## Background

A consumer toy brand wants a remote control humanoid robot for children from six, for play on tables and hard floors at home. The child should see it walk, swing its arms and answer. A contract toy maker, an injection moulder with hand assembly benches, will build it.

## Goals

- The robot stands 400 mm tall. In mid-stride with its arms hanging it is no more than 160 mm deep, and with its cells it weighs no more than 1.2 kg.
- It travels at 0.15 m/s or more and turns on the spot. Its legs visibly step, and its body stays upright within 3 degrees.
- It stands on a slope of 8 degrees, facing up or down.
- Its arms swing in opposite directions by themselves, at least 30 degrees each way. A child may push them at any time without harm.
- By hand, the head turns at least 25 degrees each way and the elbows bend at least 50 degrees. Both stay where they are put.
- It obeys ten commands from the remote in the same room, reacts to a hand moved before its chest, plays sounds and lights its eyes.

## Constraints

- Volume: 100,000 a year.
- Joints must survive 20 N on a hand or foot, and 1 N m on the head.
- The remote is for two small hands, and no more than 28 mm thick.
- Power comes from household round cells: IEC R6 (14.5 x 50.5 mm) or R03 (10.5 x 44.5 mm). Doors open only with a tool and keep their screws. A reversed cell must not be charged by the others.
- The body is white with coloured trim, and the colour must not wear off. Every limb can be reopened for repair.
- EN 71-1, with its drop test, and EN IEC 62115 apply.
- Moulds open along one line, with slides only as an exception. Assembly is by hand with screwdrivers.

---

**Feet that roll under legs that step**

The first question is whether it really walks. The depth limit leaves about 38 mm of stride beyond a foot of 122 mm, so 0.15 m/s means four steps a second. Before each step the weight must move at least 12 mm sideways, to the inner edge of the standing foot. That takes driven hips and ankles and a sense of balance. I put powered wheels in the feet instead and let the legs follow. Driving one foot ahead of the other makes the step.

Each foot has a 130-size motor and four meshes of 12 to 34 teeth, 64:1 in all. At 8,000 rpm that gives 124 rpm on 30 mm wheels, or 0.19 m/s. One mesh fewer would run at 0.55 m/s and leave only 1.1 N of thrust a foot. With four, 0.9 mN m at the motor becomes 0.042 N m at the axle after losses, or 2.8 N. Three fifths of the weight rest on the driven wheels, so a foot grips with about 0.7 x 3.1 = 2.2 N. The tyres therefore slip before the motor stalls.

The driven wheels stand under the ball of the foot, and two free rollers stand 77 mm behind. The boot's lowest 12 mm run on behind the heel to cover them. In a turn the rollers must slide sideways: 0.25 x 4.3 N x 77 mm = 0.08 N m. The tyres can give 2.2 N x 94 mm = 0.21 N m. The feet first step apart until the hips reach their stops, and then the robot turns.

A base of 77 mm is short under a tall body. Two steel slugs, 12 by 30 mm, lie across each foot, toward the toe. All four weigh 107 g, and they bring the centre of mass forward and down.

**Keeping the body upright**

The thighs are 73 mm long and swing 13.4 degrees each way, a stride of 34 mm. With plain hips the body would simply fall over, because nearly all of its mass is above them. I put a parallelogram in each thigh: a steel link 11 mm behind the hip and knee axes holds the body parallel to the soles. The thigh has little room for a wider one, so play matters. It is 0.1 mm at the hip, 0.15 at the knee and 0.05 in each link eye, and 0.35/10.7, at the end of a step, is 1.9 degrees. A greased O-ring squeezed between pelvis and thigh damps it.

A rocker in the pelvis pushes one thigh back as the other comes forward. Both hips then stay at one height, and the body doesn't lean sideways.

The narrow parallelogram pays for its size in force. A 20 N push at the sole, 115 mm below the knee, puts 20 x 115/10.7 = 215 N in the link. That is 22 MPa beside its eye. The 3 mm hip pin carries the link 5.9 mm outside the pelvis, which bends it to about 480 MPa, and the stop adds a little. A sideways push bends the 4 mm hip shaft harder: 20 x 186 = 3.7 N m, or 590 MPa. Soft wire would bend, so the leg's shaft and pins are boron steel, hardened to about 36 HRC, which yields near 940 MPa.

**One motor for two arms**

A motor for each shoulder would need two position sensors to keep the arms in opposition. One motor with two cranks, half a turn apart on squares of the same shaft, can't lose step, and one leaf switch finds the hanging position. A crank of 10 mm rocks a lever of 15.5 mm, so the arms swing 42 degrees forward and 38 back. A fifth mesh gives 183:1 and 44 swings a minute.

A child will grab a moving arm. Each lever drives its arm through a toothed clutch, pressed by a spring: 3.2 N/mm x 4.5 mm is about 15 N. I expect it to click over at 0.14 N m. The arm then stays a tooth, or 30 degrees, out of place until it is pushed back. At that torque both arms together load the crank with 0.18 N m, while the motor could give 0.28 at its current limit. The clutch therefore protects the teeth from both sides. The last mesh is 5.4 mm wide where the others are 2.4, because it carries the most.

Past the clutch the arm meets a stop at 74 degrees. There 20 N on the fingers makes 20 x 158 = 3.2 N m, which presses about 240 N on a lug flank of 10 mm², or 24 MPa. The elbow's stop sees about the same. The neck is easier: 1 N m puts 47 N on its lug. A foam ring holds the head where it is put, and squeezed O-rings hold the elbows and wrists.

**Shells, trim and tools that open one way**

The shells are ABS, tough enough for falls and glossy from the mould, with 2 mm walls. A closed limb can't leave a mould that opens along one line, so helmet, torso and upper arms part front and back, and forearms, pelvis, thighs and boots part left and right. Shin and foot are one boot, since the ankle needn't move. Only the hands' thumbs and the shoulder journals need slides.

Paint would wear off, so the trim is moulded in red ABS. The ear discs are trapped between the helmet's halves, and the rest is cemented on. A plate across a leg's seam would lock the leg shut. I split those plates on the seam and cement each half to its own shell.

Gears, levers, cranks and rollers are moulded acetal, which runs well on steel and, greased and lightly loaded, on itself. The visor is smoked polycarbonate: it looks black and passes the eyes' red light. The links are stamped, and shafts and slugs are headed from wire. At this volume both suit simple steel shapes.

**Power, senses and the remote**

Four AA cells give 6 V for the motors. Shoulders beside each plus contact keep the flat end of a reversed cell away. The remote takes two AAA cells. With AA cells it would grow from 25 to 29 mm thick, which is over the limit. Two cells alone can't charge each other.

Radio would serve the remote, but not the hand before the chest. Infrared does both with one 38 kHz receiver between two emitters. Opaque tubes round them let the emitters' light reach it only as an echo. The eyes are two patches of nine red LEDs, and the speaker sits behind holes in the back of the head.

One pair of leads runs to each foot, out beside the hip shaft, down the thigh and past the knee. The windows are at least 6 by 7 mm, so that the plug passes ready-made. The head's leads go through its hollow neck, and the arms have none.

**Building it up**

Gearboxes come first. Each leg is built open on its inner halves, with link, lead, slugs and foot drive laid in by sight, and then closed. The legs slide onto the hip shaft and are held by a screw at each end. A chassis gathers the arm gearbox, both arms and the main board into one unit, which drops into the torso front. Head and pelvis follow, every lead is plugged in, and the back closes with six screws. Of 83 screws, 79 are the same 2.6 x 8. For repair the back comes off first, and only the battery pair runs to it.

**Against the brief**

- Height: met, 400 mm in stride and 402 with the feet side by side. Depth in stride: met, 158 mm of 160, over the rollers.
- Mass: the budget is 900 g plus 107 g of slugs, and my tally of pieces is nearer 1,070 g. Inside 1.2 kg, to be weighed.
- Speed: by calculation, 0.19 m/s with both feet at full speed. In each step one foot must lag by 68 mm, which leaves 0.15 m/s at a step every 0.8 seconds, and nothing for load or tired cells. So 0.15 isn't shown. The steps must be spaced to 1.2 seconds, which leaves 0.17, and the speed measured on part-used cells. Turning: to be tested.
- Upright within 3 degrees: met at nominal sizes, 1.9. Wear will add to it. Three degrees allow 0.56 mm of play, so tolerances and wear may add 0.21 over all four fits. Their limits have to be worked out.
- Slope of 8 degrees: met by calculation for tipping and grip, but not yet for rolling. I estimate tipping at about 10 facing down, with the feet side by side, and later facing up. Facing up, grip decides. With the rollers only 62 mm behind, the driven wheels would keep 1.0 N and grip with 0.7 x 1.0 = 0.7 N against a pull of 10.5 x sin 8° = 1.5 N, and the robot would roll back. At 77 mm they keep 2.9 N and grip with 0.7 x 2.9 = 2.0 N. The pull also puts 0.17 mN m on each motor through its gears, before losses. If a motor at rest gives way to that, the feet need a brake. To be tested.
- Arm swing: met, 38 degrees at the lesser end. Clutch torque depends on grease and is to be tested.
- Head 30 degrees each way, elbow 60: met, against 25 and 50. Whether they stay put, new and after long use, is to be tested.
- 20 N and 1 N m: the stresses worked above are bearable, with the steel under 940 MPa and the stops' 24 under the 40 or so of ABS. The twist in the shoulder journal's 3.6 mm blade has still to be worked out, and the stops are to be tested.
- Ten commands, sounds and eyes: provided for. Infrared range and hand sensing are to be tested.
- Remote: met, 25 mm thick of 28.
- Cells, doors and captive screws: met. Bays 14.65 and 10.65 mm deep take cells of 14.5 and 10.5, and a washer keeps each door's screw. Trim colour and reopening: met.
- Moulds: met, with slides for hands and journals only. Volume: cavities are to be worked out. Screwdriver assembly: open, as gears, wheels and pins are pressed on and trim is cemented. The maker must be asked about hand presses.
- EN 71-1 and EN IEC 62115: to be tested.

Some weak spots remain. The soles clear the floor by 2 mm, so carpet is out. Nothing measures the feet, so moves are timed and will drift. Each motor's fuse holds 0.35 A against 0.3 running, and trips from 0.7 with the driver limited to 0.74. Both margins are thin, and a warm fuse holds less, so its size stays open until current and heat are measured. With the fuses alone, a jammed motor may therefore stay live and grow hot enough to burn a child. So each motor is bought with a thermal cut-out in its end cap. The cut-out's temperature has to be found with the motor jammed in its closed shell, and the robot can't be released before that.

design.py (build123d, millimetres) builds the pieces and their assembly, and ends with product, the parts list, where each made piece names the folder of its shop programs. Its other words: bodies: what moves as one, the first standing still; joins: how the copies of a body hold; joints: a tree, each at 0 in the pose drawn; stops: copies that meet at the end of a range; loops: pins that close a linkage; couples: gears, screws, belts and cables; followers: pushed along until they touch; rolls: how it runs on the floor; springs: their two ends; cables: drawn only; order: each copy with the way it comes from, and how far; show: about six seconds of the product at work; along: threaded on before the wire is fixed; beside: lies by the product; bends: pressed aside as the other moves; yearly: how many are made in a year; spec: the ratings, loads, sizes and flows of such a product; drives: what moves each axis. Part 1 of 3:

FILE: design.py
"""Devo Robot: a 400 mm infrared toy humanoid with its remote. It faces -y, and its left is +x."""

from collections import defaultdict
from functools import cache
from math import acos, asin, atan2, cos, degrees, hypot, pi, radians, sin, sqrt, tan

from build123d import *


# ---------------------------------------------------------------- axes
EAR_Z, SHOULDER_Z, HIP_Z, KNEE_Z, ANKLE_Z = 362, 300, 186, 115, 46
SHOULDER_X, LEG_X, LEG_Y = 76, 47, -5
UPPER_ARM, FOREARM, THIGH = 57, 65, 73
SPLAY = 10  # the arms hang outward by this angle
STEP = degrees(acos((HIP_Z - KNEE_Z) / THIGH))  # each thigh at the end of its step: left forward, right back
NECK_TURN, ELBOW_BEND, WRIST_TURN, ARM_LIFT = 30, 60, 90, 74  # the stops bear a child's 20 N on hand or foot, and 1 N m on the head

# ---------------------------------------------------------------- mouldings and screws
WALL, THIN = 2, 1.5
DRAFT = 1  # of ribs, pillars and seats
LEAN = 0.035  # of the skins at their seams: 2 degrees
SEAM = 0.02  # each rim stops short of the parting, so that the screws draw the pillars tight
CEMENT = 0.1  # bond line under the trim
SCREW_D, SCREW_L, PILOT, PILOT_DEPTH, CLEAR = 2.6, 8, 2.1, 18, 2.8  # tapping screw 2.6 x 8
BOSS_D, TOWER_D, WELL_D, SEAT = 5.4, 8.4, 5.4, 2

# ---------------------------------------------------------------- skins
# Round rows: place, from and to along the seam, depth before and behind it.
HEAD = [(-34, -19, 19, 21, 19), (-28, -30, 30, 28, 27), (-18, -34, 34, 32, 33), (0, -35.5, 35.5, 34, 36), (18, -32, 32, 29, 32),
        (29, -24.5, 24.5, 20, 24), (36, -12, 12, 10, 12), (38, -3, 3, 3, 3)]
ARM = [(-44, -14, 15, 14.5, 14.5), (-22, -20, 19, 20, 20.5), (-9, -21.5, 20, 21, 22), (5, -18.5, 17.5, 19.3, 19.3), (13, -14, 14, 14.5, 14.5),
       (18, -8, 9, 8.5, 8.5), (20, -2, 3, 2.5, 2.5)]
# Faceted rows: place, from and to along the seam, depth to each side of it, then flat and bevel at each end of the seam.
CHEST = [(-90, -44, 44, 33, 30, 18, 17, 18, 17), (-66, -49, 49, 37.5, 33, 21, 21, 21, 21), (-33, -51.5, 51.5, 42, 35, 23, 20, 23, 20, 4),
         (-30.5, -52, 52, 44, 35, 23, 20, 23, 20, 4), (-12, -53.5, 53.5, 45, 35, 23, 16, 23, 16), (8, -54, 54, 40, 33, 22, 12, 22, 12),
         (20, -52.5, 52.5, 33, 29, 20, 9, 20, 9), (26, -46, 46, 25, 24, 15, 8, 15, 8)]
BELT = [(-95, -42, 42, 34, 31, 19, 12, 19, 12), (-88, -50.5, 50.5, 42, 36, 24, 14, 24, 14), (-33, -55.5, 55.5, 42.5, 37, 24, 14.5, 24, 14.5)]
PELVIS = [(-18, -5, 5, 28, 28, 24, 2, 24, 2), (-14, -14, 14, 28, 28, 23, 4, 23, 4), (-7, -19.5, 19.5, 28, 28, 23, 5, 23, 5),
          (2, -21, 21, 28, 28, 23, 5, 23, 5), (18.8, -21, 21, 28, 28, 23, 5, 23, 5)]
THIGH_ROWS = [(-73, -29, 19, 23, 25, 19, 11, 17, 8), (-56, -26.5, 20, 24, 23, 15, 11, 16, 9), (-40, -25.5, 22, 24, 26, 15, 11, 15, 11),
              (-27, -25.5, 23, 25.5, 29.5, 17, 11, 15, 12), (-14, -24.5, 23, 23, 29, 16, 10, 14, 11), (0, -22, 21, 18, 27, 13, 7, 12, 7),
              (11, -15.5, 15, 15, 23, 11, 5, 11, 5), (16, -7, 7, 12, 17, 9, 2.5, 9, 2.5)]
THIGH_RAKE = 0.11  # the thigh's seam leans inward toward the hip
SHIN = [(51, -24, 15, 21, 21, 15, 12, 14, 8), (66, -26, 19, 26.5, 26.5, 17, 17, 16, 11), (84, -25, 23, 31, 31, 18, 23, 18, 14),
        (104, -20, 18, 24, 24, 18, 14, 16, 9)]
WELT = [(5, -68, 44, 32, 32, 25, 46, 24, 12), (9, -73, 46, 34.5, 34.5, 26, 50, 25, 13), (17, -75, 46.5, 35, 35, 26, 52, 25, 13)]  # it runs on behind the heel, over the rollers
INSTEP = [(-72, 9, 21, 11, 11, 8, 3, 7, 5), (-66, 8, 27, 18, 18, 14, 3, 13, 9), (-55, 8, 32.5, 24, 24, 20, 3, 18, 14),
          (-23, 8, 47, 33, 33, 29, 3, 23, 28), (0, 8, 48, 32, 32, 28, 3, 24, 28), (22, 8, 46, 26, 26, 22, 3, 20, 26)]
HEEL = [(9.5, 0, 30, 33.4, 33.4, 26, 4, 24, 12), (26, 12, 30.5, 33.6, 33.6, 26, 3, 25, 9), (48, 14, 28.5, 32, 32, 25, 3, 24, 7), (69, 9, 20, 28, 28, 22, 3, 22, 4)]
FOREARM_ROWS = [(-64.6, -14, 14, 14, 14, 8, 6, 8, 6), (-57, -18.5, 18.5, 19, 19, 9, 9, 9, 9), (-38, -20.5, 20.5, 20, 20, 11, 10, 11, 10),
                (-17, -17, 17, 16.5, 16.5, 10, 8, 10, 8), (-10, -10, 10, 12, 12, 7, 4, 7, 4)]
HIP_CAP = [(-3, -21.5, 21.5, 17, 17), (0, -19.5, 19.5, 15, 15), (4.5, -15, 15, 11.5, 11.5), (7.3, -7, 7, 5.5, 5.5), (7.8, -2, 2, 1.5, 1.5)]
GRIP = [(-75, 47, 55, 5, 3), (-72, 42.5, 58.5, 7.5, 4.5), (-63, 34.5, 62.5, 10.5, 6), (-50, 27.5, 65, 12, 6.8), (-33, 22.5, 63.5, 12, 6.8)]

X, Y, Z = Vector(1, 0, 0), Vector(0, 1, 0), Vector(0, 0, 1)
SIDE, FRONT, TOP = Plane.YZ, Plane.XZ, Plane.XY  # heights on them run along +x, -y and +z
CUT, KEEP = Mode.SUBTRACT, Mode.INTERSECT
BOTH = (1, -1)


# ================================================================ features
def polar(r, angle):
    return r * cos(radians(angle)), r * sin(radians(angle))


def taper(length, draft=DRAFT):
    """What a diameter loses over that length."""
    return 2 * abs(length) * tan(radians(draft))


def ring(at, way, *profile):
    """A closed profile of (diameter, height), revolved about the line from at along way."""
    face = Face(Wire.make_polygon([(d / 2, 0, h) for d, h in profile]))
    return Solid.revolve(face, 360, Axis.Z).moved(Plane(at, z_dir=way).location)


def turned(at, way, *profile):
    return ring(at, way, (0, profile[0][1]), *profile, (0, profile[-1][1]))


def peg(at, way, d, length, draft=DRAFT):
    """A round feature that narrows by its draft; a negative draft widens it."""
    return turned(at, way, (d, 0), (d - 2 * length * tan(radians(draft)), length))


def outline(corners, inset=0, height=0):
    """A closed line through corners (u, v) or (u, v, radius), set in by inset."""
    points = [Vector(c[0], c[1], height) for c in corners]
    hand = 1 if sum(a.cross(b).Z for a, b in zip(points, points[1:] + points[:1])) > 0 else -1
    bends = []
    for k, p in enumerate(points):
        come, go = (p - points[k - 1]).normalized(), (points[(k + 1) % len(points)] - p).normalized()
        turn = atan2(come.cross(go).Z, come.dot(go))
        p += Z.cross(come + go) * (hand * inset / (1 + come.dot(go)))
        if len(corners[k]) > 2 and corners[k][2]:
            r = max(corners[k][2] - inset * hand * (1 if turn > 0 else -1), 0.2)
            run = r * tan(abs(turn) / 2)
            bends.append((p - come * run, p + (go - come).normalized() * (r / cos(turn / 2) - r), p + go * run))
        else:
            bends.append((p,))
    edges = []
    for bend, following in zip(bends, bends[1:] + bends[:1]):
        if len(bend) > 1:
            edges.append(Edge.make_three_point_arc(*bend))
        edges.append(Edge.make_line(bend[-1], following[0]))
    return Wire(edges)


def stepped(plane, corners, *levels):
    """A loft of one outline through levels of (height, inset)."""
    return Solid.make_loft([outline(corners, inset, h) for h, inset in levels], ruled=True).moved(plane.location)


def prism(plane, corners, start, end, draft=DRAFT, inset=0):
    """An outline extruded from start to end, narrowing by its draft."""
    return stepped(plane, corners, (start, inset), (end, inset + abs(end - start) * tan(radians(draft))))


def spindle(plane, corners, low, high, draft=DRAFT, inset=0):
    """An outline extruded both ways from the parting, with draft toward each end."""
    return stepped(plane, corners, (low, inset + taper(low, draft) / 2), (0, inset), (high, inset + taper(high, draft) / 2))


def oblong(u0, u1, v0, v1, r=0):
    return [(u0, v0, r), (u1, v0, r), (u1, v1, r), (u0, v1, r)]


def square(side, r=0.3):
    return oblong(-side / 2, side / 2, -side / 2, side / 2, r)


def paired(half):
    """An outline from its right half."""
    return half + [(-c[0], *c[1:]) for c in half[::-1] if c[0]]


def brick(x0, x1, y0, y1, z0, z1):
    return Solid.make_box(abs(x1 - x0), abs(y1 - y0), abs(z1 - z0), Plane((min(x0, x1), min(y0, y1), min(z0, z1))))


def behind(way, at=(0, 0, 0), gap=SEAM):
    """All that lies behind a parting, for the half that faces along way."""
    plane = Plane(Vector(at) + way.normalized() * gap, z_dir=way)
    return brick(-200, 200, -200, 200, -100, 0).moved(plane.location)


def tower(at, way, length=50):
    """The pillar that a screw passes through along way; its socket centres the boss that it meets at at."""
    return turned(at, way, (TOWER_D + taper(length), -length), (TOWER_D, 1), (BOSS_D + 0.5, 1), (BOSS_D + 0.2, 0))


def well(at, way, length=60):
    return turned(at, way, (WELL_D + taper(length), -length), (WELL_D, -SEAT), (CLEAR + 0.1, -SEAT), (CLEAR, 0.5))


def boss(at, way, length=30, d=BOSS_D, pilot=PILOT):
    """The pillar that a screw taps into, cored toward the wall."""
    depth, mouth = min(length - 0.5, PILOT_DEPTH), pilot + 0.05
    return ring(at, way, (0, length), (0, depth), (mouth - taper(depth), depth), (mouth, 0.3), (pilot + 0.5, 0), (d - 0.5, 0), (d, 0.3), (d + taper(length), length))


def hollow(outside, inside):
    with BuildPart() as shell:
        add(outside)
        add(inside, mode=CUT)
    return shell.part


def mirrored(piece):
    with BuildPart() as other:
        add(mirror(piece, Plane.YZ, mode=Mode.PRIVATE))
    return other.part


# ================================================================ lofted skins
def faceted(row, sag=(2, 2), crown=1, bulge=0.06, lean=LEAN):
    """Half a section for each side of the seam: a flat, a bevel, a crowned flank, a bevel and a flat. Every second point is an arc's handle."""
    place, v0, v1, low, high, flat0, bevel0, flat1, bevel1, droop = (*row, 0)[:10]
    sides = []
    for way, depth in ((1, high), (-1, low)):
        share = depth / ((low + high) / 2)
        f0, f1, w = flat0 * share, flat1 * share, depth - crown
        swell = lambda a, b, s: ((a[0] + b[0]) / 2 + s * bulge * (b[1] - a[1]), (a[1] + b[1]) / 2 - s * bulge * (b[0] - a[0]))
        a, b, c, d = (f0, v0 + sag[0]), (w, v0 + bevel0), (w, v1 - bevel1), (f1, v1 - sag[1])
        points = [(0, v0), (0.6 * f0, v0 + 0.6 * f0 * lean), a, swell(a, b, 1), b, (w + 2 * crown, (b[1] + c[1]) / 2), c, swell(c, d, 1), d,
                  (0.6 * f1, v1 - 0.6 * f1 * lean), (0, v1)]
        sides.append([Vector(way * u, v, place - 2 * droop * (k == 5 and way < 0)) for k, (u, v) in enumerate(points)])
    return sides[0][:-1] + sides[1][:0:-1], 2


def rounded(row, full=0.62):
    """A full oval of four arcs, each with two handles."""
    place, v0, v1, low, high = row
    mid, half, sides = (v0 + v1) / 2, (v1 - v0) / 2, []
    for depth in (high, -low):
        lean = abs(depth) * full * LEAN
        points = [(0, v0), (depth * full, v0 + lean), (depth, mid - half * full), (depth, mid), (depth, mid + half * full), (depth * full, v1 - lean), (0, v1)]
        sides.append([Vector(u, v, place) for u, v in points])
    return sides[0][:-1] + sides[1][:0:-1], 3


def eased(rows, creases):
    """The rows with two handle rows between each pair, on curves that never overshoot and that break at the creases."""
    size = max(map(len, rows))
    rows = [(*r, *[0] * (size - len(r))) for r in rows]
    steps = [hypot(b[0] - a[0], max(abs(q - p) for p, q in zip(a[1:5], b[1:5]))) for a, b in zip(rows, rows[1:])]
    rates = [[(q - p) / h for p, q in zip(a, b)] for a, b, h in zip(rows, rows[1:], steps)]

    def slope(k, span):
        if k in (0, len(rows) - 1) or rows[k][0] in creases:
            other = 2 * span + 1 - k
            return rates[span] if other in (0, len(rows) - 1) or rows[other][0] in creases else [1.5 * r - s / 2 for r, s in zip(rates[span], slope(other, span))]
        return [(p + q) / 2 if i == 0 else 2 * p * q / (p + q) if p * q > 0 else 0 for i, (p, q) in enumerate(zip(rates[k - 1], rates[k]))]

    out = [rows[0]]
    for k, h in enumerate(steps):
        out += [[v + s * h / 3 for v, s in zip(rows[k], slope(k, k))], [v - s * h / 3 for v, s in zip(rows[k + 1], slope(k + 1, k))], rows[k + 1]]
    return out


def skin(rows, section, wall=0, axes="xyz", creases=(), ends=(LEAN, LEAN), rake=(0, 0), **shape):
    """A solid lofted through the rows, less wall all round. axes: those of the pull, the seam and the loft.
    ends: how each end falls away from the seam; rake: the seam's slope, and the place where it crosses the axis."""
    cuts = [section(r, **shape) for r in eased(rows, creases)]
    net, arc = [c[0] for c in cuts], cuts[0][1]
    n, m = len(net), len(net[0])
    for i in range(3):
        net[i] = [p + Z * (abs(p.X) * ends[0] * (1 - i / 3)) for p in net[i]]
        net[-1 - i] = [p - Z * (abs(p.X) * ends[1] * (1 - i / 3)) for p in net[-1 - i]]

    def set_in(i, j):
        p, normals = net[i][j], []
        for di in (d for d in BOTH if 0 <= i + d < n):
            normals += [((net[i + di][j] - p).cross(net[i][(j + dj) % m] - p) * (di * dj)).normalized() for dj in BOTH]
        end = 0 if i == 0 else 1 if i == n - 1 else None
        if end is not None:
            normals += [Vector(-ends[end] * (p.X > 0 or -(p.X < 0)), 0, 1 - 2 * end).normalized()] * 2
        mean = sum(normals, Vector()).normalized()
        a, b, c = (sum((v * v.dot(e) for v in normals), e * 0.02) for e in (X, Y, Z))
        aim = (sum(normals, Vector()) + mean * 0.02) * wall
        q = p + Vector(aim.dot(b.cross(c)), aim.dot(c.cross(a)), aim.dot(a.cross(b))) / a.dot(b.cross(c))
        u = 0 if any(ends) and j in (0, m // 2) else q.X
        return Vector(u, q.Y, q.Z if end is None else rows[-end][0] + (1 - 2 * end) * (wall * hypot(1, ends[end]) + abs(u) * ends[end]))

    net = [[set_in(i, j) for j in range(m)] for i in range(n)] if wall else net
    net = [[Vector(*((p.X - rake[0] * (p.Z - rake[1]), p.Y, p.Z)[axes.index(e)] for e in "xyz")) for p in row + row[:1]] for row in net]
    faces = [Face.make_bezier_surface([row[j:j + arc + 1] for row in net[i:i + 4]]) for i in range(0, n - 1, 3) for j in range(0, m, arc)]
    for row, fall in zip((net[0], net[-1]), ends):
        edges = [Edge.make_bezier(*row[j:j + arc + 1]) for j in range(0, m, arc)]
        ridge, half = Edge.make_line(row[0], row[m // 2]), len(edges) // 2
        faces += [Face(Wire([*part, ridge])) for part in (edges[:half], edges[half:])] if fall else [Face(Wire(edges))]
    return Solid(Shell(faces)).fix()


@cache
def head_skin(wall=0):
    return skin(HEAD, rounded, wall, "yxz")


@cache
def chest_skin(wall=0):
    return skin(CHEST, faceted, wall, "yxz", (-33, -30.5, 20), (LEAN, 0.015), sag=(1.5, 1.5), crown=2.5)


@cache
def belt_skin(wall=0):
    return skin(BELT, faceted, wall, "yxz", (-88,), (0.012, 0.85), sag=(3.4, 3.4), crown=3.5, lean=0.13)


@cache
def pelvis_skin(wall=0):
    return skin(PELVIS, faceted, wall, ends=(0.1, 0.015), sag=(1.2, 1.2), crown=0)


@cache
def thigh_skin(wall=0):
    return skin(THIGH_ROWS, faceted, wall, creases=(-27,), rake=(THIGH_RAKE, -THIGH), sag=(1.5, 1.5), crown=0.6)


@cache
def shin_skin(wall=0):
    return skin(SHIN, faceted, wall, creases=(84,), sag=(5, 3), crown=0.4, bulge=0.03)


@cache
def instep_skin(wall=0):
    return skin(INSTEP, faceted, wall, "xzy", (-23,), (0.1, LEAN), sag=(1.2, 3), crown=0.1, bulge=0.03)


@cache
def arm_skin(wall=0):
    return skin(ARM, rounded, wall, "yxz")


@cache
def forearm_skin(wall=0):
    return skin(FOREARM_ROWS, faceted, wall, creases=(-57, -17), ends=(0.02, LEAN), sag=(1.2, 1.2), crown=1)


def welt_skin(wall=0):
    return skin(WELT, faceted, wall, creases=(9,), ends=(0.02, LEAN), sag=(17, 2), crown=0.5, bulge=0.03)


def heel_skin(wall=0):
    return skin(HEEL, faceted, wall, creases=(26, 48), sag=(1.2, 1.5), crown=0, bulge=0.03)


# ================================================================ head, about the middle of the ears
VISOR = paired([(0, -26.5, 90), (24, -25, 8), (24.5, 27, 12), (0, 29.3, 90)])
VISOR_TABS = oblong(-34, 34, 4.6, 14, 1)
EAR_D, EAR_X = 25, 35
NECK_D, NECK_FLANGE, NECK_LUG, NECK_LUG_HALF, NECK_FOAM = 32, -40, 23.5, 4, 3  # the foam ring is squeezed to 2
HELMET_SCREWS = [(-28, 1.1, -19), (28, 1.1, -19), (0, 1.1, 32.8)]
MASK_Y, MASK_T, FACE_BOARD_T = -10.8, 1.8, 1
FACE_SCREWS = [(-28, -6), (28, -6)]
FACE_OUTLINE = paired([(31.2, -10, 2), (31.2, -1, 2), (28, 14, 2), (20, 19, 2)])
MASK_REACH = oblong(-30, 30, -30, 14)  # the mask's wall follows the visor's rim from tab to tab round the chin
EYE_DOTS = [(s * 11 + 4.5 * i, 7 + 4.5 * k) for s in BOTH for i in (-1, 0, 1) for k in (-1, 0, 1)]
SPEAKER_D, SPEAKER_H, SPEAKER_Y, CLAMP_X = 29, 5, 25, 18
GRILLE = [(0, 0)] + [polar(r, 360 * k / n) for r, n in ((4.5, 6), (9, 12)) for k in range(n)]


def visor_window(inset=0):
    return prism(FRONT, VISOR, 6, 40, 2, inset - 0.6)


@cache
def helmet_body():
    with BuildPart() as helmet:
        add(head_skin())
        add([turned((0, 0, 0), s * X, (36, 27), (32.6, 35.6), (29.5, 36.7), (EAR_D - 1, 37.2)) for s in BOTH])
        add(turned((0, 0, 0), Z, (NECK_D, NECK_FLANGE - 1), (NECK_D, -36.2), (NECK_D + 7, -32.7)))
        add(peg((0, 0, -50), Z, NECK_D + 7, 20, 0) & spindle(FRONT, oblong(-25, 25, NECK_FLANGE - 2.2, NECK_FLANGE), -25, 25))
    return helmet.part


@cache
def helmet_room():
    with BuildPart() as room:
        add(head_skin(WALL))
        add([turned((0, 0, 0), s * X, (EAR_D + 3.6, 22), (EAR_D + 3.6, EAR_X - 0.3), (EAR_D + 0.3, EAR_X), (EAR_D + 0.3, 39)) for s in BOTH])
        add(peg((0, 0, -44), Z, NECK_D - 2 * WALL, 16, 0))
    return room.part


def ear_ribs(way):
    return [prism(FRONT, oblong(s * 31, s * 33.3, -4, 4), -way * 20, -way * 9.5) for s in BOTH]


def helmet_front():
    with BuildPart() as outside:
        add(helmet_body())
        add(prism(FRONT, oblong(-NECK_LUG_HALF, NECK_LUG_HALF, NECK_FLANGE - 1.8, NECK_FLANGE - 0.42), 18, NECK_LUG))  # the neck's stop lug
    with BuildPart() as inside:
        add(helmet_room())
        add([behind(-Y), visor_window()])
        add([boss(p, -Y) for p in HELMET_SCREWS] + [boss((x, MASK_Y, z), -Y) for x, z in FACE_SCREWS] + ear_ribs(-1), mode=CUT)
    return outside.part, inside.part


def helmet_back():
    with BuildPart() as outside:
        add(helmet_body())
        add([well(p, -Y) for p in HELMET_SCREWS] + [peg((x, 29, z), Y, 1.8, 10, -DRAFT) for x, z in GRILLE], mode=CUT)
    with BuildPart() as inside:
        add(helmet_room())
        add(behind(Y))
        add([tower(p, -Y) for p in HELMET_SCREWS] + ear_ribs(1), mode=CUT)
        add(ring((0, SPEAKER_Y, 0), Y, (26, 12), (26.4, 0), (SPEAKER_D + 0.2, 0), (SPEAKER_D + 0.4, -2.5), (32, -2.5), (32.4, 12)), mode=CUT)
        add([boss((s * CLAMP_X, SPEAKER_Y - SPEAKER_H, 0), Y) for s in BOTH], mode=CUT)
    return outside.part, inside.part


def make_helmet_front():
    return hollow(*helmet_front())


def make_helmet_back():
    return hollow(*helmet_back())


def visor():
    """Smoked: it looks black, and passes the eyes' red light."""
    with BuildPart() as outside:
        add(head_skin(-0.2) & visor_window(0.15))
        add(head_skin(WALL + 0.1) & prism(FRONT, VISOR_TABS, 8, 40))
    with BuildPart() as inside:
        add(head_skin(WALL + 1.6))
        add([head_skin(WALL - 0.2) & visor_window(2), behind(-Y, (0, MASK_Y - 0.4, 0))])
    return outside.part, inside.part


def make_visor():
    return hollow(*visor())


def dome(d, rim, crown):
    """A round cap from z = 0, with a drafted side up to rim and an arched top."""
    r = d / 2 - taper(rim) / 2
    radius = (r * r + (crown - rim) ** 2) / (2 * (crown - rim))
    with BuildPart() as cap:
        with BuildSketch(Plane.XZ):
            with BuildLine():
                Polyline((0, crown), (0, 0), (d / 2, 0), (r, rim))
                RadiusArc((r, rim), (0, crown), -radius)
            make_face()
        revolve(axis=Axis.Z)
    return cap.part


def make_ear_disc():
    with BuildPart() as ear:
        add(dome(EAR_D, 3.2, 7.5))
        add(turned((0, 0, 0), Z, (EAR_D + 3.2, -THIN), (EAR_D + 3.2, -0.28), (EAR_D, 0)))
        add(dome(EAR_D - 3.4, 4.3, 7.8).moved(Pos(0, 0, -2)), mode=CUT)
    return ear.part


def make_face_mask():
    """It parts the eyes' dots. Its wall backs the visor's rim, and holds the tabs against the helmet."""
    with BuildPart() as pocket:
        add(prism(FRONT, VISOR, -MASK_Y, 30, -DRAFT, WALL))
        fillet(pocket.faces().sort_by(Axis.Y)[-1].edges(), WALL / 2)
    with BuildPart() as wall:
        add(prism(FRONT, VISOR, -MASK_Y, 30))
        add(pocket.part, mode=CUT)
        add(prism(FRONT, MASK_REACH, -MASK_Y, 30), mode=KEEP)
        add(head_skin(WALL + 1.65), mode=KEEP)
    with BuildPart() as mask:
        with BuildSketch(FRONT.offset(-MASK_Y - MASK_T)):
            add(Face(outline(VISOR)))
            add(Face(outline(MASK_REACH)), mode=KEEP)
            add(Face(outline(FACE_OUTLINE)))
            with Locations(EYE_DOTS):
                Circle(1.5, mode=CUT)
            with Locations(FACE_SCREWS):
                Circle(CLEAR / 2, mode=CUT)
        extrude(amount=MASK_T, dir=-Y)
        add(wall.part)
    return mask.part


def make_speaker_clamp():
    with BuildPart() as clamp:
        with BuildSketch():
            SlotCenterToCenter(2 * CLAMP_X, 8)
            with GridLocations(2 * CLAMP_X, 0, 2, 1):
                Circle(CLEAR / 2, mode=CUT)
        extrude(amount=SEAT)
    return clamp.part


def make_speaker():
    with BuildPart() as speaker:
        add(turned((0, 0, 0), Z, (SPEAKER_D, 0), (SPEAKER_D, 2), (18, 3), (14, 3), (14, SPEAKER_H)))
        add(turned((0, 0, 0), Z, (26, 0), (10, 1.5)), mode=CUT)
        add([brick(s * 2, s * 5, 9, 11.5, 2, 3.4) for s in BOTH])  # solder pads
    return speaker.part


# ================================================================ battery bays
DOOR_T, DOOR_SLIDE, CONTACT_T, SPRING_ROOM, TAG = 1.5, 2.3, 0.4, 5, 0.7
BUTTON_HALF, GUARD_H = 2.8, 1.65  # shoulders stand 0.5 proud of each plus contact: they pass a cell's nub and keep its flat end off
DOOR_WELL, DOOR_CUP, CUP_D, WASHER_T = 2.3, 3.6, 7.4, 0.5  # the screw's head lies sunk in a cup, and a washer keeps it in the door


class Bay:
    """A row of cells (IEC R6 or R03) under a door. The cells lie along u, side by side in v, and w points out of the shell's face."""

    def __init__(self, plane, d, length, count, base):
        self.plane, self.d, self.length, self.pitch, self.base = plane, d, length, d + 0.4, base
        self.u, self.v = (length + SPRING_ROOM + 2 * CONTACT_T + 0.6) / 2, count * self.pitch / 2
        self.axis = -DOOR_T - 0.35 - d / 2
        self.floor = self.axis - d / 2
        self.rows = [(k - (count - 1) / 2) * self.pitch for k in range(count)]
        self.screw = self.v + 4.6
        self.door = (-self.u - 1.6, self.u + 1.6, -self.v - 1.6, self.v + 8.6)
        self.recess = oblong(-CUP_D / 2 - 0.2, CUP_D / 2 + 0.2, self.v - 1, self.screw + CUP_D / 2 + 0.2 + DOOR_SLIDE, 0.8)
        self.tabs = [s * self.u / 2 for s in BOTH]
        self.guards = [(-1, self.rows[0], -1)] + [(-(-1) ** k, v, 1) for k, v in enumerate(self.rows)] if count > 2 else []  # end, row and side; two cells can't charge each other
        self.legs = [(-self.u, self.rows[0]), (-self.u, self.rows[-1])] + [(self.u * (-1) ** k, (a + b) / 2) for k, (a, b) in enumerate(zip(self.rows, self.rows[1:]))]

    def placed(self, solids):
        return [s.moved(self.plane.location) for s in solids]

    def walls(self):
        u0, u1, v0, v1 = self.door
        return self.placed([prism(TOP, oblong(-self.u, self.u, -self.v, self.v, 0.6), self.floor - self.base, 1, -DRAFT, -THIN),
                            prism(TOP, oblong(u0, u1, v0, v1 + DOOR_SLIDE, 1), -2 * DOOR_T - 0.3, 1, -DRAFT, -1.2),
                            prism(TOP, self.recess, -DOOR_CUP - WASHER_T - 1.3, 1, -DRAFT, -1.6), peg((0, self.screw, -12.2), Z, BOSS_D + 1.4, 8, -DRAFT)])

    def pocket(self):
        u0, u1, v0, v1 = self.door
        ribs = [prism(TOP, oblong(-self.length / 3, self.length / 3, v + self.pitch / 2 - 0.7, v + self.pitch / 2 + 0.7), self.floor - 1, self.floor + 3) for v in self.rows[:-1]]
        ribs += [prism(TOP, oblong(end * (self.u - GUARD_H), end * (self.u + 1), v + s * (BUTTON_HALF + 0.25), v + s * (BUTTON_HALF + 2.2)), self.floor - 0.5, self.axis + 3.5) for end, v, s in self.guards]
        slots = [brick(u, u * (1 - 1 / self.u), v - 1.5, v + 1.5, self.floor - 2, self.floor + 0.5) for u, v in self.legs]
        return self.placed([prism(TOP, oblong(-self.u, self.u, -self.v, self.v, 0.6), self.floor, 1, -DRAFT).cut(*ribs), *slots,
                            prism(TOP, oblong(u0, u1, v0, v1 + DOOR_SLIDE, 1), -DOOR_T, 1, -2, -0.15), prism(TOP, self.recess, -DOOR_CUP - WASHER_T, 0, -DRAFT),
                            peg((0, self.screw, -11.1), Z, PILOT - 0.15, 8, -DRAFT)])

    def notches(self):
        return self.placed([prism(TOP, oblong(u - 4.5, u + 4.5, -self.v - 4.2, -self.v + 1.5), self.floor - 3, -DOOR_T) for u in self.tabs])

    def make_door(self):
        with BuildPart() as door:
            with BuildSketch(TOP.offset(-DOOR_T)):
                add(Face(outline(oblong(*self.door, 1))))
            extrude(amount=DOOR_T, dir=Z)
            add(peg((0, self.screw, -DOOR_T), -Z, CUP_D, DOOR_CUP - DOOR_T))
            add(turned((0, self.screw, 0), Z, (CLEAR, -DOOR_CUP), (CLEAR + 0.05, -DOOR_WELL), (WELL_D - 0.2, -DOOR_WELL), (WELL_D - 0.1, 0)), mode=CUT)
            add([brick(u - 4, u + 4, -self.v - 3.6, -self.v - 0.4, -DOOR_T - 1.3, -DOOR_T) for u in self.tabs])
            add([brick(-8, 8, v - 0.6, v + 0.6, -0.4, 1) for v in (self.v - 2, self.v - 5, self.v - 8)], mode=CUT)  # thumb grip
        return door.part

    def make_contact(self, spring=None, button=None):
        """A plate at u = 0 that faces +u, with its barbed leg; spring and button are their places in v."""
        r = self.d / 2 - 1.5
        edges = [v + s * half for v, half in ((spring, r), (button, BUTTON_HALF)) if v is not None for s in BOTH]
        with BuildPart() as contact:
            add(brick(0, CONTACT_T, min(edges), max(edges), self.floor, self.axis + r))
            add(brick(0, 1, -1.52, 1.52, self.floor - self.base - TAG, self.floor + 0.5))
            if spring is not None:
                add(ring((CONTACT_T, spring, self.axis), X, (2 * r - 1, 0), (4.5, SPRING_ROOM + 0.2), (3.3, SPRING_ROOM + 0.2), (2 * r - 2.2, 0)))
            if button is not None:
                add(turned((CONTACT_T, button, self.axis), X, (5, 0), (3.5, 0.6)))
        return contact.part

    def make_cell(self):
        d, h = self.d, self.length - 1.2
        with BuildPart() as cell:
            add(turned((0, 0, 0), Z, (d - 0.8, 0), (d, 0.5), (d, h - 0.5), (d - 0.8, h), (0.36 * d, h), (0.36 * d, self.length)))
        return cell.part


BACK_Y, REMOTE_BACK = 39, -14
AA = Bay(Plane((0, BACK_Y, -52), x_dir=-X, z_dir=Y), 14.3, 50.3, 4, THIN)
AAA = Bay(Plane((0, 0, REMOTE_BACK), x_dir=-X, z_dir=-Z), 10.3, 44.3, 2, 1)

# ================================================================ torso, about the middle of the shoulder axis
EPAULETTE = [(44, 25.4), (54, 25), (68, 22.2), (67, 20.4), (60.5, 16), (55, 6), (44, 6)]
EPAULETTE_END = [(44, 22.5), (50, 22.5), (55.5, 21), (55.3, 19.5), (54.5, 15.5), (52, 8), (44, 8)]
COLLAR = [(23, 24.5), (31, 32), (36, 32), (40, 24.5)]
COLLAR_END = [(31, 24.5), (33, 25.2), (36, 25.2), (37, 24.5)]
HOLLOWS = [([(45, 23.5), (53.8, 23.1), (63, 21.2), (59.3, 17.5), (55.6, 11), (45, 11)], [(45, 20.9), (50, 20.8), (54.3, 19.8), (53.5, 16.3), (51.6, 11.4), (45, 11.4)], 18),
           ([(24.5, 22.5), (31.8, 30), (34.7, 30), (38.8, 22.5)], [(29.8, 22.8), (32.9, 25.3), (34.9, 25.3), (36.6, 22.8)], 15)]  # under the epaulettes and the collar
CHEST_BAR = paired([(34.5, 10.8, 1.5), (36, 14, 2), (35, 21, 2)])
STRIP = paired([(31, -5.6, 2.5), (35.5, 10.2, 0.8)])
TAB = oblong(-7.5, 7.5, 5.4, 17, 1.2)
POWER_Z, POWER_R = -18.5, 8.4
POWER = [(x, POWER_Z + z, 1) for x, z in (polar(POWER_R, 60 * k) for k in range(6))]
TAB_Z = 11.2
WINDOW_D, WINDOW_PITCH, WINDOW_Y = 7, 10, -37
WINDOWS = [k * WINDOW_PITCH for k in (-1, 0, 1)]
DIMPLES = [(-26, -13), (26, -13), (0, -73)]
SLEEVE_Y, SENSOR_Y, BOARD_T, TACT_H, BUTTON_TRAVEL, BUTTON_PLAY = -32.9, -27, 1.6, 4.3, 0.3, 0.4
SENSOR_SCREWS = [(-19, -8), (19, -8)]
TUNNEL_D, EMITTER_TUNNEL_D, EMITTER_Y = 6.5, 7.6, -36  # the outer tunnels are wider up to there, for the 5 mm emitters' tubes
MAIN_Y, MAIN_Z = 9, -50
CHASSIS_SCREWS = [(s * 41.5, -12, -48) for s in BOTH]
MAIN_SCREWS = [(-21, 21), (21, -21), (21, 21), (-21, -21)]
TORSO_SCREWS = [(s * x, y, z) for s in BOTH for x, y, z in ((42.5, -12, 16.5), (43.5, -16, -30), (42.5, -14, -80))]
BACK_PAD = oblong(-33.5, 33.5, -89, 8, 5)
SWITCH_Y, SWITCH_Z, SWITCH_HOLES, SWITCH_THROW, SWITCH_LUGS, SWITCH_PILOT = 30.8, 0, 9.5, 3, 4.5, 1.55  # miniature slide switch with 19 mm fixing centres
DRUM_D, FLANGE_X, FLANGE_D, LEDGE_Z, LUG_R = 17, 43, 21, 2, 16
PELVIS_NECK = (24, 16)
CRANK_Y, CRANK_Z, LUG_X = -8, -74, 28.75
LEAF_X, LEAF_Y, LEAF_Z, LEAF_HALF, LEAF_FOOT = 22.3, -17.5, -50, 3, -7  # the home switch, and its body about its screw


def ridge(middle, end, front, back, inset=0):
    """A swelling of the torso: its outline at the seam, and at its front and back ends."""
    wires = [outline(end, inset, inset - back), outline(middle, inset), outline(end, inset, front - inset)]
    return Solid.make_loft(wires, ruled=True).moved(FRONT.location)


def flipped(corners, s):
    return [(s * c[0], *c[1:]) for c in corners]


@cache
def torso_body():
    with BuildPart() as torso:
        add(chest_skin())
        add(belt_skin())
        add([ridge(flipped(EPAULETTE, s), flipped(EPAULETTE_END, s), 21, 21) for s in BOTH])
        add([ridge(flipped(COLLAR, s), flipped(COLLAR_END, s), 21, 21) for s in BOTH])
        add([turned((0, 0, 0), s * X, (23, 51), (22, 55.2), (DRUM_D - 1, 55.7)) for s in BOTH])
    return torso.part


@cache
def torso_room():
    neck_x, neck_y = PELVIS_NECK
    with BuildPart() as room:
        add(chest_skin(WALL))
        add(belt_skin(WALL))
        add([ridge(flipped(middle, s), flipped(end, s), depth, depth) for middle, end, depth in HOLLOWS for s in BOTH])
        add(peg((0, 0, 22), Z, NECK_D + 0.4, 5, 0))
        add(spindle(FRONT, oblong(-neck_x - 0.35, neck_x + 0.35, -97, -91), -LEG_Y - neck_y - 0.1, -LEG_Y + neck_y + 0.1))
    return room.part


def shoulder_ribs(way):
    """The journal's inner bearing, and the ledge that its lug stops under."""
    outlines = [(FLANGE_X + 2.2, FLANGE_X + 4.6, -14, 14), (FLANGE_X - 0.6, FLANGE_X + 3, LEDGE_Z - 0.2, LEDGE_Z + 3.4)]
    return [prism(FRONT, oblong(s * a, s * b, c, d), -way * 40, -way * SEAM, 0.55) for s in BOTH for a, b, c, d in outlines]


def shoulder_bores():
    return [turned((0, 0, 0), s * X, (FLANGE_D + 0.6, 40), (FLANGE_D + 0.6, FLANGE_X + 2.1), (DRUM_D + 0.3, FLANGE_X + 2.1), (DRUM_D + 0.3, 57)) for s in BOTH]


def leaf_seat():
    """A boss for the home switch's screw, and a fork that keeps the switch from turning on it."""
    foot, at = LEAF_FOOT, Pos(LEAF_X, 0, LEAF_Z)
    cheeks = [prism(FRONT, oblong(s * (LEAF_HALF - 0.2), s * (LEAF_HALF + 1.7), foot - 0.25, foot + 2.7), 42, -LEAF_Y - 2.4, 0.55) for s in BOTH]
    web = prism(FRONT, oblong(-LEAF_HALF - 0.6, LEAF_HALF + 0.6, foot + 0.3, foot + 2), 42, -LEAF_Y, 0.55)
    return [boss((LEAF_X, LEAF_Y, LEAF_Z), -Y), *(part.moved(at) for part in (*cheeks, web))]


def torso_front():
    lug_side = NECK_LUG * sin(radians(NECK_TURN)) + NECK_LUG_HALF * cos(radians(NECK_TURN))
    with BuildPart() as outside:
        add(torso_body())
        add(chest_skin(-2.2) & prism(FRONT, CHEST_BAR, 26, 46, 2))
        add(prism(FRONT, STRIP, 30, 50, -DRAFT) - chest_skin(2.4), mode=CUT)
        add([peg((x, WINDOW_Y, 0), -Y, WINDOW_D + 0.1, 10, -DRAFT) for x in WINDOWS], mode=CUT)
        add([turned((x, y, z), -Y, (1.2, 0), (6, 2.4)) for (x, z), y in zip(DIMPLES, (-43, -43, -41.6))], mode=CUT)
    with BuildPart() as inside:
        add(torso_room())
        add([behind(-Y), chest_skin(-0.2) & prism(FRONT, oblong(-32, 32, 13, 19, 1), 26, 46)])
        add(prism(FRONT, STRIP, 30, 50, -DRAFT, -1.6) - chest_skin(4.2), mode=CUT)
        add([prism(FRONT, shape, -SLEEVE_Y, 50, -DRAFT, -THIN) for shape in (TAB, POWER)], mode=CUT)
        add(prism(FRONT, oblong(-15.2, 15.2, -5, 5, 4.5), -SLEEVE_Y, 46, -DRAFT), mode=CUT)
        add([boss(p, -Y) for p in TORSO_SCREWS] + [boss((x, SENSOR_Y, z), -Y) for x, z in SENSOR_SCREWS], mode=CUT)
        add([boss(p, -Y) for p in CHASSIS_SCREWS] + leaf_seat(), mode=CUT)
        add(shoulder_ribs(-1) + [prism(FRONT, oblong(s * (lug_side - 0.15), s * (lug_side + 1.7), 19, 25), 35, 16) for s in BOTH], mode=CUT)
        add(shoulder_bores() + [prism(FRONT, shape, 30, 47, inset=-0.4) for shape in (TAB, POWER)])
        add([peg((x, -30, 0), -Y, TUNNEL_D, 8) for x in WINDOWS])
        add([peg((s * WINDOW_PITCH, -30, 0), -Y, EMITTER_TUNNEL_D, -30 - EMITTER_Y) for s in BOTH])
    return outside.part, inside.part


def torso_back():
    with BuildPart() as outside:
        add(torso_body())
        add(stepped(FRONT, BACK_PAD, (-24, -0.4), (THIN - BACK_Y, 0), (-BACK_Y, THIN)))
        add(AA.pocket(), mode=CUT)
        add([well(p, -Y) for p in TORSO_SCREWS] + [prism(FRONT, oblong(-3.5, 3.5, SWITCH_Z - 1.9, SWITCH_Z + 1.9, 0.6), -36, -40, -2)], mode=CUT)
    with BuildPart() as inside:
        add(torso_room())
        add([behind(Y), prism(FRONT, BACK_PAD, -26, WALL - BACK_Y, inset=WALL)])
        add(AA.walls(), mode=CUT)
        add([tower(p, -Y) for p in TORSO_SCREWS] + shoulder_ribs(1), mode=CUT)
        add([boss((s * SWITCH_HOLES, SWITCH_Y, SWITCH_Z), Y, d=4.4, pilot=SWITCH_PILOT) for s in BOTH], mode=CUT)
        add(shoulder_bores() + AA.notches())
    return outside.part, inside.part


def make_torso_front():
    return hollow(*torso_front())


def make_torso_back():
    return hollow(*torso_back())


def sensor_strip():
    with BuildPart() as outside:
        add(chest_skin(0.7) & prism(FRONT, STRIP, 30, 50, inset=0.05))
        add([peg((x, -30, 0), -Y, WINDOW_D + 0.2, 20, -DRAFT) for x in WINDOWS] + [prism(FRONT, TAB, 30, 50, -DRAFT, -0.35)], mode=CUT)
    return outside.part, chest_skin(2.4 - CEMENT)


def make_sensor_strip():
    return hollow(*sensor_strip())


def make_sensor_window():
    """Dyed black; it passes infrared."""
    with BuildPart() as window:
        add(dome(WINDOW_D, 4, 4.8))
        add(peg((0, 0, 0), Z, WINDOW_D - 2.4, 3.2), mode=CUT)
    return window.part


def make_light_shield():
    """Opaque tubes round each emitter and before the receiver, so that only an echo reaches it"""
    web, mouth = SLEEVE_Y + 0.05, EMITTER_Y + 0.05
    with BuildPart() as shield:
        add(prism(FRONT, oblong(-14.8, 14.8, -4.6, 4.6, 4.2), -web, -web - 1.2))
        add(peg((0, web, 0), -Y, TUNNEL_D - 0.25, web - WINDOW_Y - 0.05))
        add(peg((0, WINDOW_Y, 0), Y, 4.2, SENSOR_Y - WINDOW_Y, -2), mode=CUT)
        for s in BOTH:
            add([peg((s * WINDOW_PITCH, web, 0), -Y, EMITTER_TUNNEL_D - 0.3, web - mouth), peg((s * WINDOW_PITCH, web + 1, 0), Y, 8.4, SENSOR_Y - web - 1)])
            add(turned((s * WINDOW_PITCH, 0, 0), Y, (5.3, mouth), (5.5, SENSOR_Y - 3), (6.3, SENSOR_Y - 2.5), (6.4, SENSOR_Y)), mode=CUT)
    return shield.part


def button(shape, face, flange, middle):
    """A hollow key whose stem bears on the switch. Its flange has play behind the sleeve, so that no tolerance holds the switch shut."""
    back = TACT_H - SENSOR_Y
    with BuildPart() as key:
        add(stepped(FRONT, shape, (back, 0), (face - 0.6, 0.15), (face, 0.7)))
        add(prism(FRONT, flange, back, -SLEEVE_Y - BUTTON_PLAY, 0))
        add(prism(FRONT, shape, back, face - THIN, inset=1.3), mode=CUT)
        add(peg((0, 1 - face, middle), Y, 3, face - 1 - back))
    return key.part


def make_power_button():
    return button(POWER, 45.2, oblong(-10, 10, POWER_Z - 8.5, POWER_Z + 8.5, 4), POWER_Z)


def make_gesture_button():
    return button(TAB, 42.5, oblong(-9.2, 9.2, 5.4, 17, 1), TAB_Z)


def board(corners, thickness, holes):
    with BuildPart() as plate:
        with BuildSketch():
            add(Face(outline(corners)))
            with Locations(holes):
                Circle(CLEAR / 2, mode=CUT)
        extrude(amount=thickness, dir=Z)
    return plate.part


MAIN_HALF = 28
MAIN_OUTLINE, SENSOR_OUTLINE = oblong(-MAIN_HALF, MAIN_HALF, -MAIN_HALF, MAIN_HALF, 2), oblong(-23, 23, -26, 17, 2)
# Sockets on the main board, by the edge that they face (an angle from +x) and their place along it. Only the two feet have like plugs, each over its own leg.
MAIN_PLUGS = {"arm motor": (0, -7), "speaker": (0, 8), "sensors": (90, 8.5), "face": (90, -8.5), "home": (180, -9), "battery": (180, 6), "left motor": (270, -11), "right motor": (270, 11)}
SENSOR_PLUG, FACE_PLUG, REMOTE_PLUG = (14.5, 9), (0, -9), (40, 0)


def make_main_board():
    return board(MAIN_OUTLINE, BOARD_T, MAIN_SCREWS)


def make_sensor_board():
    return board(SENSOR_OUTLINE, BOARD_T, SENSOR_SCREWS)


def make_face_board():
    return board(FACE_OUTLINE, FACE_BOARD_T, FACE_SCREWS)


def make_push_switch():
    with BuildPart() as base:
        add([brick(-3, 3, -3, 3, 0, 3.4)] + [brick(-4.5, 4.5, s * 1.9, s * 2.6, 0, 0.3) for s in BOTH])
        add(peg((0, 0, 2), Z, 3.6, 2, 0), mode=CUT)
    return base.part


def make_switch_plunger():
    with BuildPart() as plunger:
        add(peg((0, 0, 2 + BUTTON_TRAVEL), Z, 3.5, TACT_H - 2 - BUTTON_TRAVEL, 0))
    return plunger.part


def make_slide_switch():
    with BuildPart() as case:
        add([brick(-7.5, 7.5, -3.5, 3.5, -7, 0), brick(-11.5, 11.5, -3.5, 3.5, -0.5, 0)] + [brick(x - 0.8, x + 0.8, -0.2, 0.2, -10, -6) for x in (-SWITCH_LUGS, 0, SWITCH_LUGS)])
        add([peg((s * SWITCH_HOLES, 0, -1), Z, 2.2, 2, 0) for s in BOTH] + [brick(-1.5 - SWITCH_THROW / 2, 1.5 + SWITCH_THROW / 2, -1.55, 1.55, -2, 0)], mode=CUT)
    return case.part


def make_switch_knob():
    with BuildPart() as knob:
        add(brick(-1.5, 1.5, -1.5, 1.5, -1.95, 9))
    return knob.part


def make_leaf_switch():
    with BuildPart() as switch:
        add([brick(-LEAF_HALF, LEAF_HALF, 0, 2.8, LEAF_FOOT, 3.5), brick(-1.5, 1.5, 2.3, 2.5, -26, -3), brick(-1.5, 1.5, 1, 1.2, -25, -3)])
        add([brick(s * 1, s * 2.5, 1.3, 1.5, 3, 6.5) for s in BOTH])
        add(peg((0, -1, 0), Y, CLEAR, 5, 0), mode=CUT)
    return switch.part


# ================================================================ left arm: upper arm about the shoulder, forearm about the elbow, hand about the wrist
SHOULDER_FRAME = Rot(0, SPLAY, 0)  # the shoulder's axis as the splayed arm sees it
DISC_D, DISC_Y = 17, -19.6
ARM_SCREWS = [(0, 3, 0), (0, 0, -31)]
BLADE_T, TONGUE, ELBOW_R, PIVOT_D = 3.6, 7, 12.3, 8.6
STOP_D, STOP_T, STOP_HALF = 15.7, 1.8, 55  # the elbow's stop is an arc of twice that angle
FOREARM_SCREWS = [(0, 0, 0), (0, 2, -52)]
WRIST_D, WRIST_LAND, WRIST_FLANGE, WRIST_LUG, FINGER_PITCH = 9, 0.38, 3.65, 2.2, 6.4  # the O-ring under the flange draws the land against the forearm


@cache
def arm_room():
    with BuildPart() as room:
        add(arm_skin(WALL))
        add(peg((-26, 0, 0), X, DRUM_D + 0.2, 14, 0).moved(SHOULDER_FRAME))
        add(spindle(FRONT, oblong(-TONGUE - 0.15, TONGUE + 0.15, -46, -40), -7.1, 7.1))
    return room.part


def blade_ribs(way):
    """Two channels that grip the journal's blade by its edges."""
    channel = [(3.2, 5), (6.1, 5), (6.1, -5), (3.2, -5), (3.2, -7.2), (7.7, -7.2), (7.7, 7.2), (3.2, 7.2)]
    return [prism(FRONT, flipped(channel, s), -way * 22, -way * BLADE_T / 2, 0.55).moved(SHOULDER_FRAME) for s in BOTH]


@cache
def upper_arm_front():
    with BuildPart() as outside:
        add(arm_skin())
        add(turned((0, 0, 0), -Y, (24, 13), (22, 19.8), (20, 21)))
        add(peg((0, DISC_Y, 0), -Y, DISC_D + 0.2, 3, -2), mode=CUT)
    with BuildPart() as inside:
        add(arm_room())
        add(behind(-Y))
        add([boss(p, -Y) for p in ARM_SCREWS] + blade_ribs(-1), mode=CUT)
    return outside.part, inside.part


@cache
def upper_arm_back():
    with BuildPart() as outside:
        add(arm_skin())
        add([well(p, -Y) for p in ARM_SCREWS], mode=CUT)
    with BuildPart() as inside:
        add(arm_room())
        add(behind(Y))
        add([tower(p, -Y) for p in ARM_SCREWS] + blade_ribs(1), mode=CUT)
    return outside.part, inside.part


def make_shoulder_disc():
    with BuildPart() as disc:
        add(dome(DISC_D, 1.6, 3.2))
    return disc.part


@cache
def make_left_elbow_piece():
    stem = paired([(9, 5), (9, 12.85), (7, 12.85), (7, 15.5), (10, 15.5), (10, 17.5)])
    with BuildPart() as elbow:
        add([peg((-TONGUE, 0, 0), X, 2 * ELBOW_R, 2 * TONGUE), prism(SIDE, stem, -TONGUE, TONGUE, 0.55)])
        add([ring((-TONGUE, 0, 0), X, (12.8, 0), (2 * ELBOW_R - 3, 0), (2 * ELBOW_R - 3.3, 12), (13.1, 12)), prism(SIDE, oblong(-5, 5, 12.4, 15.8), -TONGUE, TONGUE - WALL)], mode=CUT)
        add([prism(SIDE, oblong(6, 11.3, 0, s * WALL), TONGUE - 1, -TONGUE + 0.2, 0.55, -0.08).rotate(Axis.X, a) for s, a in zip(BOTH, (STOP_HALF - 90, -90 - ELBOW_BEND - STOP_HALF))])
        add(turned((0, 0, 0), X, (9.6, -TONGUE), (9.1, 0.5 - TONGUE), (8.8, TONGUE - 2), (11, TONGUE - 2), (11, TONGUE)), mode=CUT)
    return elbow.part


def hub(at, d, face, start, end, wall=0):
    """A joint's barrel across the limb: d wide at the seam, and bevelled from start down to a face at end."""
    rim, cap = d - 2 * wall, face - 1.2 * wall
    bend, reach = start - 0.4 * wall, end - wall
    return turned(at, X, (cap, -reach), (rim - taper(bend, 1.5), -bend), (rim, 0), (rim - taper(bend, 1.5), bend), (cap, reach))


def hub_grooves(at, d, end):
    return [ring(at, s * X, (d - 2.6, end + 0.1), (d - 2.2, end - 0.5), (d - 0.4, end - 0.5), (d, end + 0.1)) for s in BOTH]


@cache
def forearm_body():
    with BuildPart() as forearm:
        add([forearm_skin(), hub((0, 0, 0), 25, 20, 15, 20)])
        add(hub_grooves((0, 0, 0), 17.5, 20), mode=CUT)
    return forearm.part


@cache
def forearm_room():
    with BuildPart() as room:
        add([forearm_skin(WALL), hub((0, 0, 0), 25, 20, 15, 20, WALL), hub((0, 0, 0), 2 * ELBOW_R + 1.4, 25.6, 7, TONGUE + 0.25)])
        add([spindle(SIDE, oblong(-8.5, 8.5, -14, -5), -TONGUE - 0.25, TONGUE + 0.25), peg((0, 0, -FOREARM - 1), Z, WRIST_D + 0.3, 5, 0)])
    return room.part


def pivot_boss(at, shoulder):
    """A screw boss that swells to a journal as wide as the pillar opposite."""
    return [boss(at, X), ring(at, X, (4.5, shoulder), (PIVOT_D - 0.8, shoulder), (PIVOT_D - 0.1, shoulder + 0.4), (PIVOT_D + 0.5, shoulder + 18), (4.5, shoulder + 18))]


@cache
def forearm_outer():
    with BuildPart() as inside:
        add(forearm_room())
        add(behind(X))
        add(pivot_boss(FOREARM_SCREWS[0], 1.2) + [boss(FOREARM_SCREWS[1], X)], mode=CUT)
    return forearm_body(), inside.part


def elbow_stop():
    """An arc that runs between two ribs of the elbow piece, and the webs that tie it to pillar and hub."""
    inner, outer = STOP_D - STOP_T, STOP_D + STOP_T
    wedge = prism(SIDE, [(0, 0), polar(20, -90 - STOP_HALF), polar(20, STOP_HALF - 90)], -0.5, -20, -0.55, 0.06)
    arc = ring((0, 0, 0), X, (inner, -0.5), (outer, -0.5), (outer + 0.4, -20), (inner - 0.4, -20)) & wedge
    return [arc, *(prism(SIDE, oblong(3.9, 11.4, -0.8, 0.8), -20, -TONGUE - 0.4, 0.55).rotate(Axis.X, s * (STOP_HALF - 15) - 90) for s in BOTH)]

@cache
def forearm_inner():
    with BuildPart() as outside:
        add(forearm_body())
        add([well(p, X) for p in FOREARM_SCREWS], mode=CUT)
    with BuildPart() as inside:
        add(forearm_room())
        add(behind(-X))
        add([tower(p, X) for p in FOREARM_SCREWS], mode=CUT)
        add(elbow_stop(), mode=CUT)
        add([prism(SIDE, oblong(s * 7.4, s * 10.5, -FOREARM + 1, -FOREARM + 6), -20, -WRIST_LUG) for s in BOTH], mode=CUT)  # the wrist's stops
    return outside.part, inside.part


HAND_BACK = [(-13, -0.35), (0, -0.05), (13, -0.35), (14.5, -3), (16, -17), (-13, -17.6)]
FINGER = [(-13, -13), (14.3, -13), (14.3, -22, 6), (11, -31.5, 6), (1, -35.4, 6), (-13, -36, 3)]
PALM = [(-20, -9.5), (0, -10.5, 5), (7.5, -16, 4), (8, -23, 4), (6, -28.6, 4), (-1, -31, 4), (-20, -31.8)]
PALM_HOLLOW = [(-20, -7.8), (8, -8.3), (12.6, -10), (12.2, -15), (10.6, -17), (10.6, -22.5, 4), (7.6, -28.8, 4), (-20, -29.4)]
THUMB = [(1, -2), (9, -2.3), (6.5, -11, 3), (5.5, -19, 3), (-1, -27, 1.5), (-4.5, -24.5, 1.5), (-1.5, -18, 3), (-2.5, -11, 3)]
THUMB_POCKETS = [[(2.1, -3.7), (7, -3.9), (5.4, -8.4), (0.4, -8.4)], [(-0.3, -10), (4.7, -10), (4.2, -14.5), (0.1, -14.5)], [(0.3, -16.2), (3.9, -16.2), (3.7, -18.6), (-0.8, -23)]]
FINGER_SECTION = [(0, 1.6), (0.12, 0.55), (0.32, 0), (0.68, 0), (0.88, 0.55)]  # share of the pitch, and depth
HAND_HALF, THUMB_T = 12.5, 4.4


def hand_side(s, out=0):
    """All that lies beyond the hand's front (s = -1) or back (s = 1) edge."""
    return behind(Vector(-tan(radians(DRAFT)), -s, 0), (0, s * (HAND_HALF + out), 0), 0)


def thumb_pockets(reach=6):
    return [prism(FRONT, shape, HAND_HALF + 1.4, HAND_HALF + reach, -DRAFT) for shape in THUMB_POCKETS]


def hand_cores():
    return [prism(FRONT, PALM, -20, 20, 0), prism(FRONT, PALM_HOLLOW, -20, 20, 0).cut(hand_side(1, -2.6), hand_side(-1, -2.6)),
            prism(SIDE, oblong(-10.5, 10.5, -6, -2.2, 1), -16, 10.5), prism(SIDE, oblong(-2.6, 2.6, 0.6, 4.3, 1), -9, 2.4)]


@cache
def make_left_hand():
    with BuildPart() as hand:
        add(stepped(FRONT, HAND_BACK, (-14, 0), (14, 0)))
        add(stepped(FRONT, FINGER, *[(FINGER_PITCH * (k + u), inset) for k in range(-2, 2) for u, inset in FINGER_SECTION], (2 * FINGER_PITCH, FINGER_SECTION[0][1])))
        add(turned((0, 0, 0), Z, (13, -1), (13, WRIST_LAND - 0.08), (WRIST_D, WRIST_LAND), (WRIST_D, WRIST_FLANGE - 0.06), (14, WRIST_FLANGE + 0.14), (14, WRIST_FLANGE + 1.9), (1, WRIST_FLANGE + 2.4)))
        add(prism(SIDE, oblong(-WRIST_LUG, WRIST_LUG, WRIST_FLANGE + 0.25, WRIST_FLANGE + 1.8), 5, 10))  # the wrist's stop lug
        add([hand_side(s) for s in BOTH] + hand_cores(), mode=CUT)
        add((prism(FRONT, THUMB, 10, 20) & hand_side(-1)) - hand_side(-1, THUMB_T))
        add(thumb_pockets(), mode=CUT)
    return hand.part


# ================================================================ shoulder drive
LEVER_R, CRANK_R, ROD_L, CRANK_POSE = 15.5, 10, 74.5, 210
ROD_X, ROD_T, PIN_D, CRANK_X, CRANK_SQUARE, CRANK_CORNERS = 30, 3, 5.4, 20, 2.1, 2.8
ROD_W = 3.5  # the shank is narrow, to pass the clutch dog when the arm is fully forward
CAM_D, LOBE_R, LOBE_ANGLE = 14.4, 8.7, 160  # the home switch's leaf rides on the cam, whose lobe shuts it for 45 degrees of the crank, starting as both arms hang
LEVER_X, CLUTCH_R, CLUTCH_TEETH, TOOTH_H = 33.5, 8.5, 12, 1.4
STEM_END, STEM_D, SQUARE, DOG_X = 19, 7, 4.6, 29
SPRING_WIRE, SPRING_D, SPRING_COILS, SPRING_FREE = 0.9, 9.2, 3.5, 14.5  # it presses with 15 N; the greased clutch clicks over at 0.14 N m
AXLE_D, AXLE_BORE, AXLE_GRIP = 3, 3.15, 2.96  # a free bore, greased where an axle turns in it (at 124 rpm at most), and a bore on a knurl
DRUM_END = 68
CHASSIS_Y, CHASSIS_BACK = 4.2, 6
CHASSIS = paired([(24.5, -75.5, 2), (24.5, -54, 2), (47, -54, 3), (47, -42, 3), (37, -38, 2), (37, -23, 1), (42.5, -20, 1), (42.5, -10.5), (28, -10.5, 1), (28, -19, 1),
                  (24.2, -19, 0.5), (24.2, -21.5, 0.5), (22, -21.5, 0.5), (22, -19, 0.5)])  # the notches hold the leads of the arm motor and the home switch
CRADLE_X, CRADLE_END, CRADLE_D, CRADLE_SCREW_Z = 39.8, 42.5, 11.3, -13.5
ARM_LUG_Y, WIRE_CLIP = -2, (32, -31)


def journal_holes(reach=5):
    """The eye in the blade, and the slot that cores the stem."""
    return [peg((SHOULDER_X, -3, 0), Y, BOSS_D + 0.2, 3 + reach, -DRAFT), prism(FRONT, oblong(FLANGE_X - 5, FLANGE_X - 0.4, -1.4, 1.4, 0.5), 4, -reach, -DRAFT)]
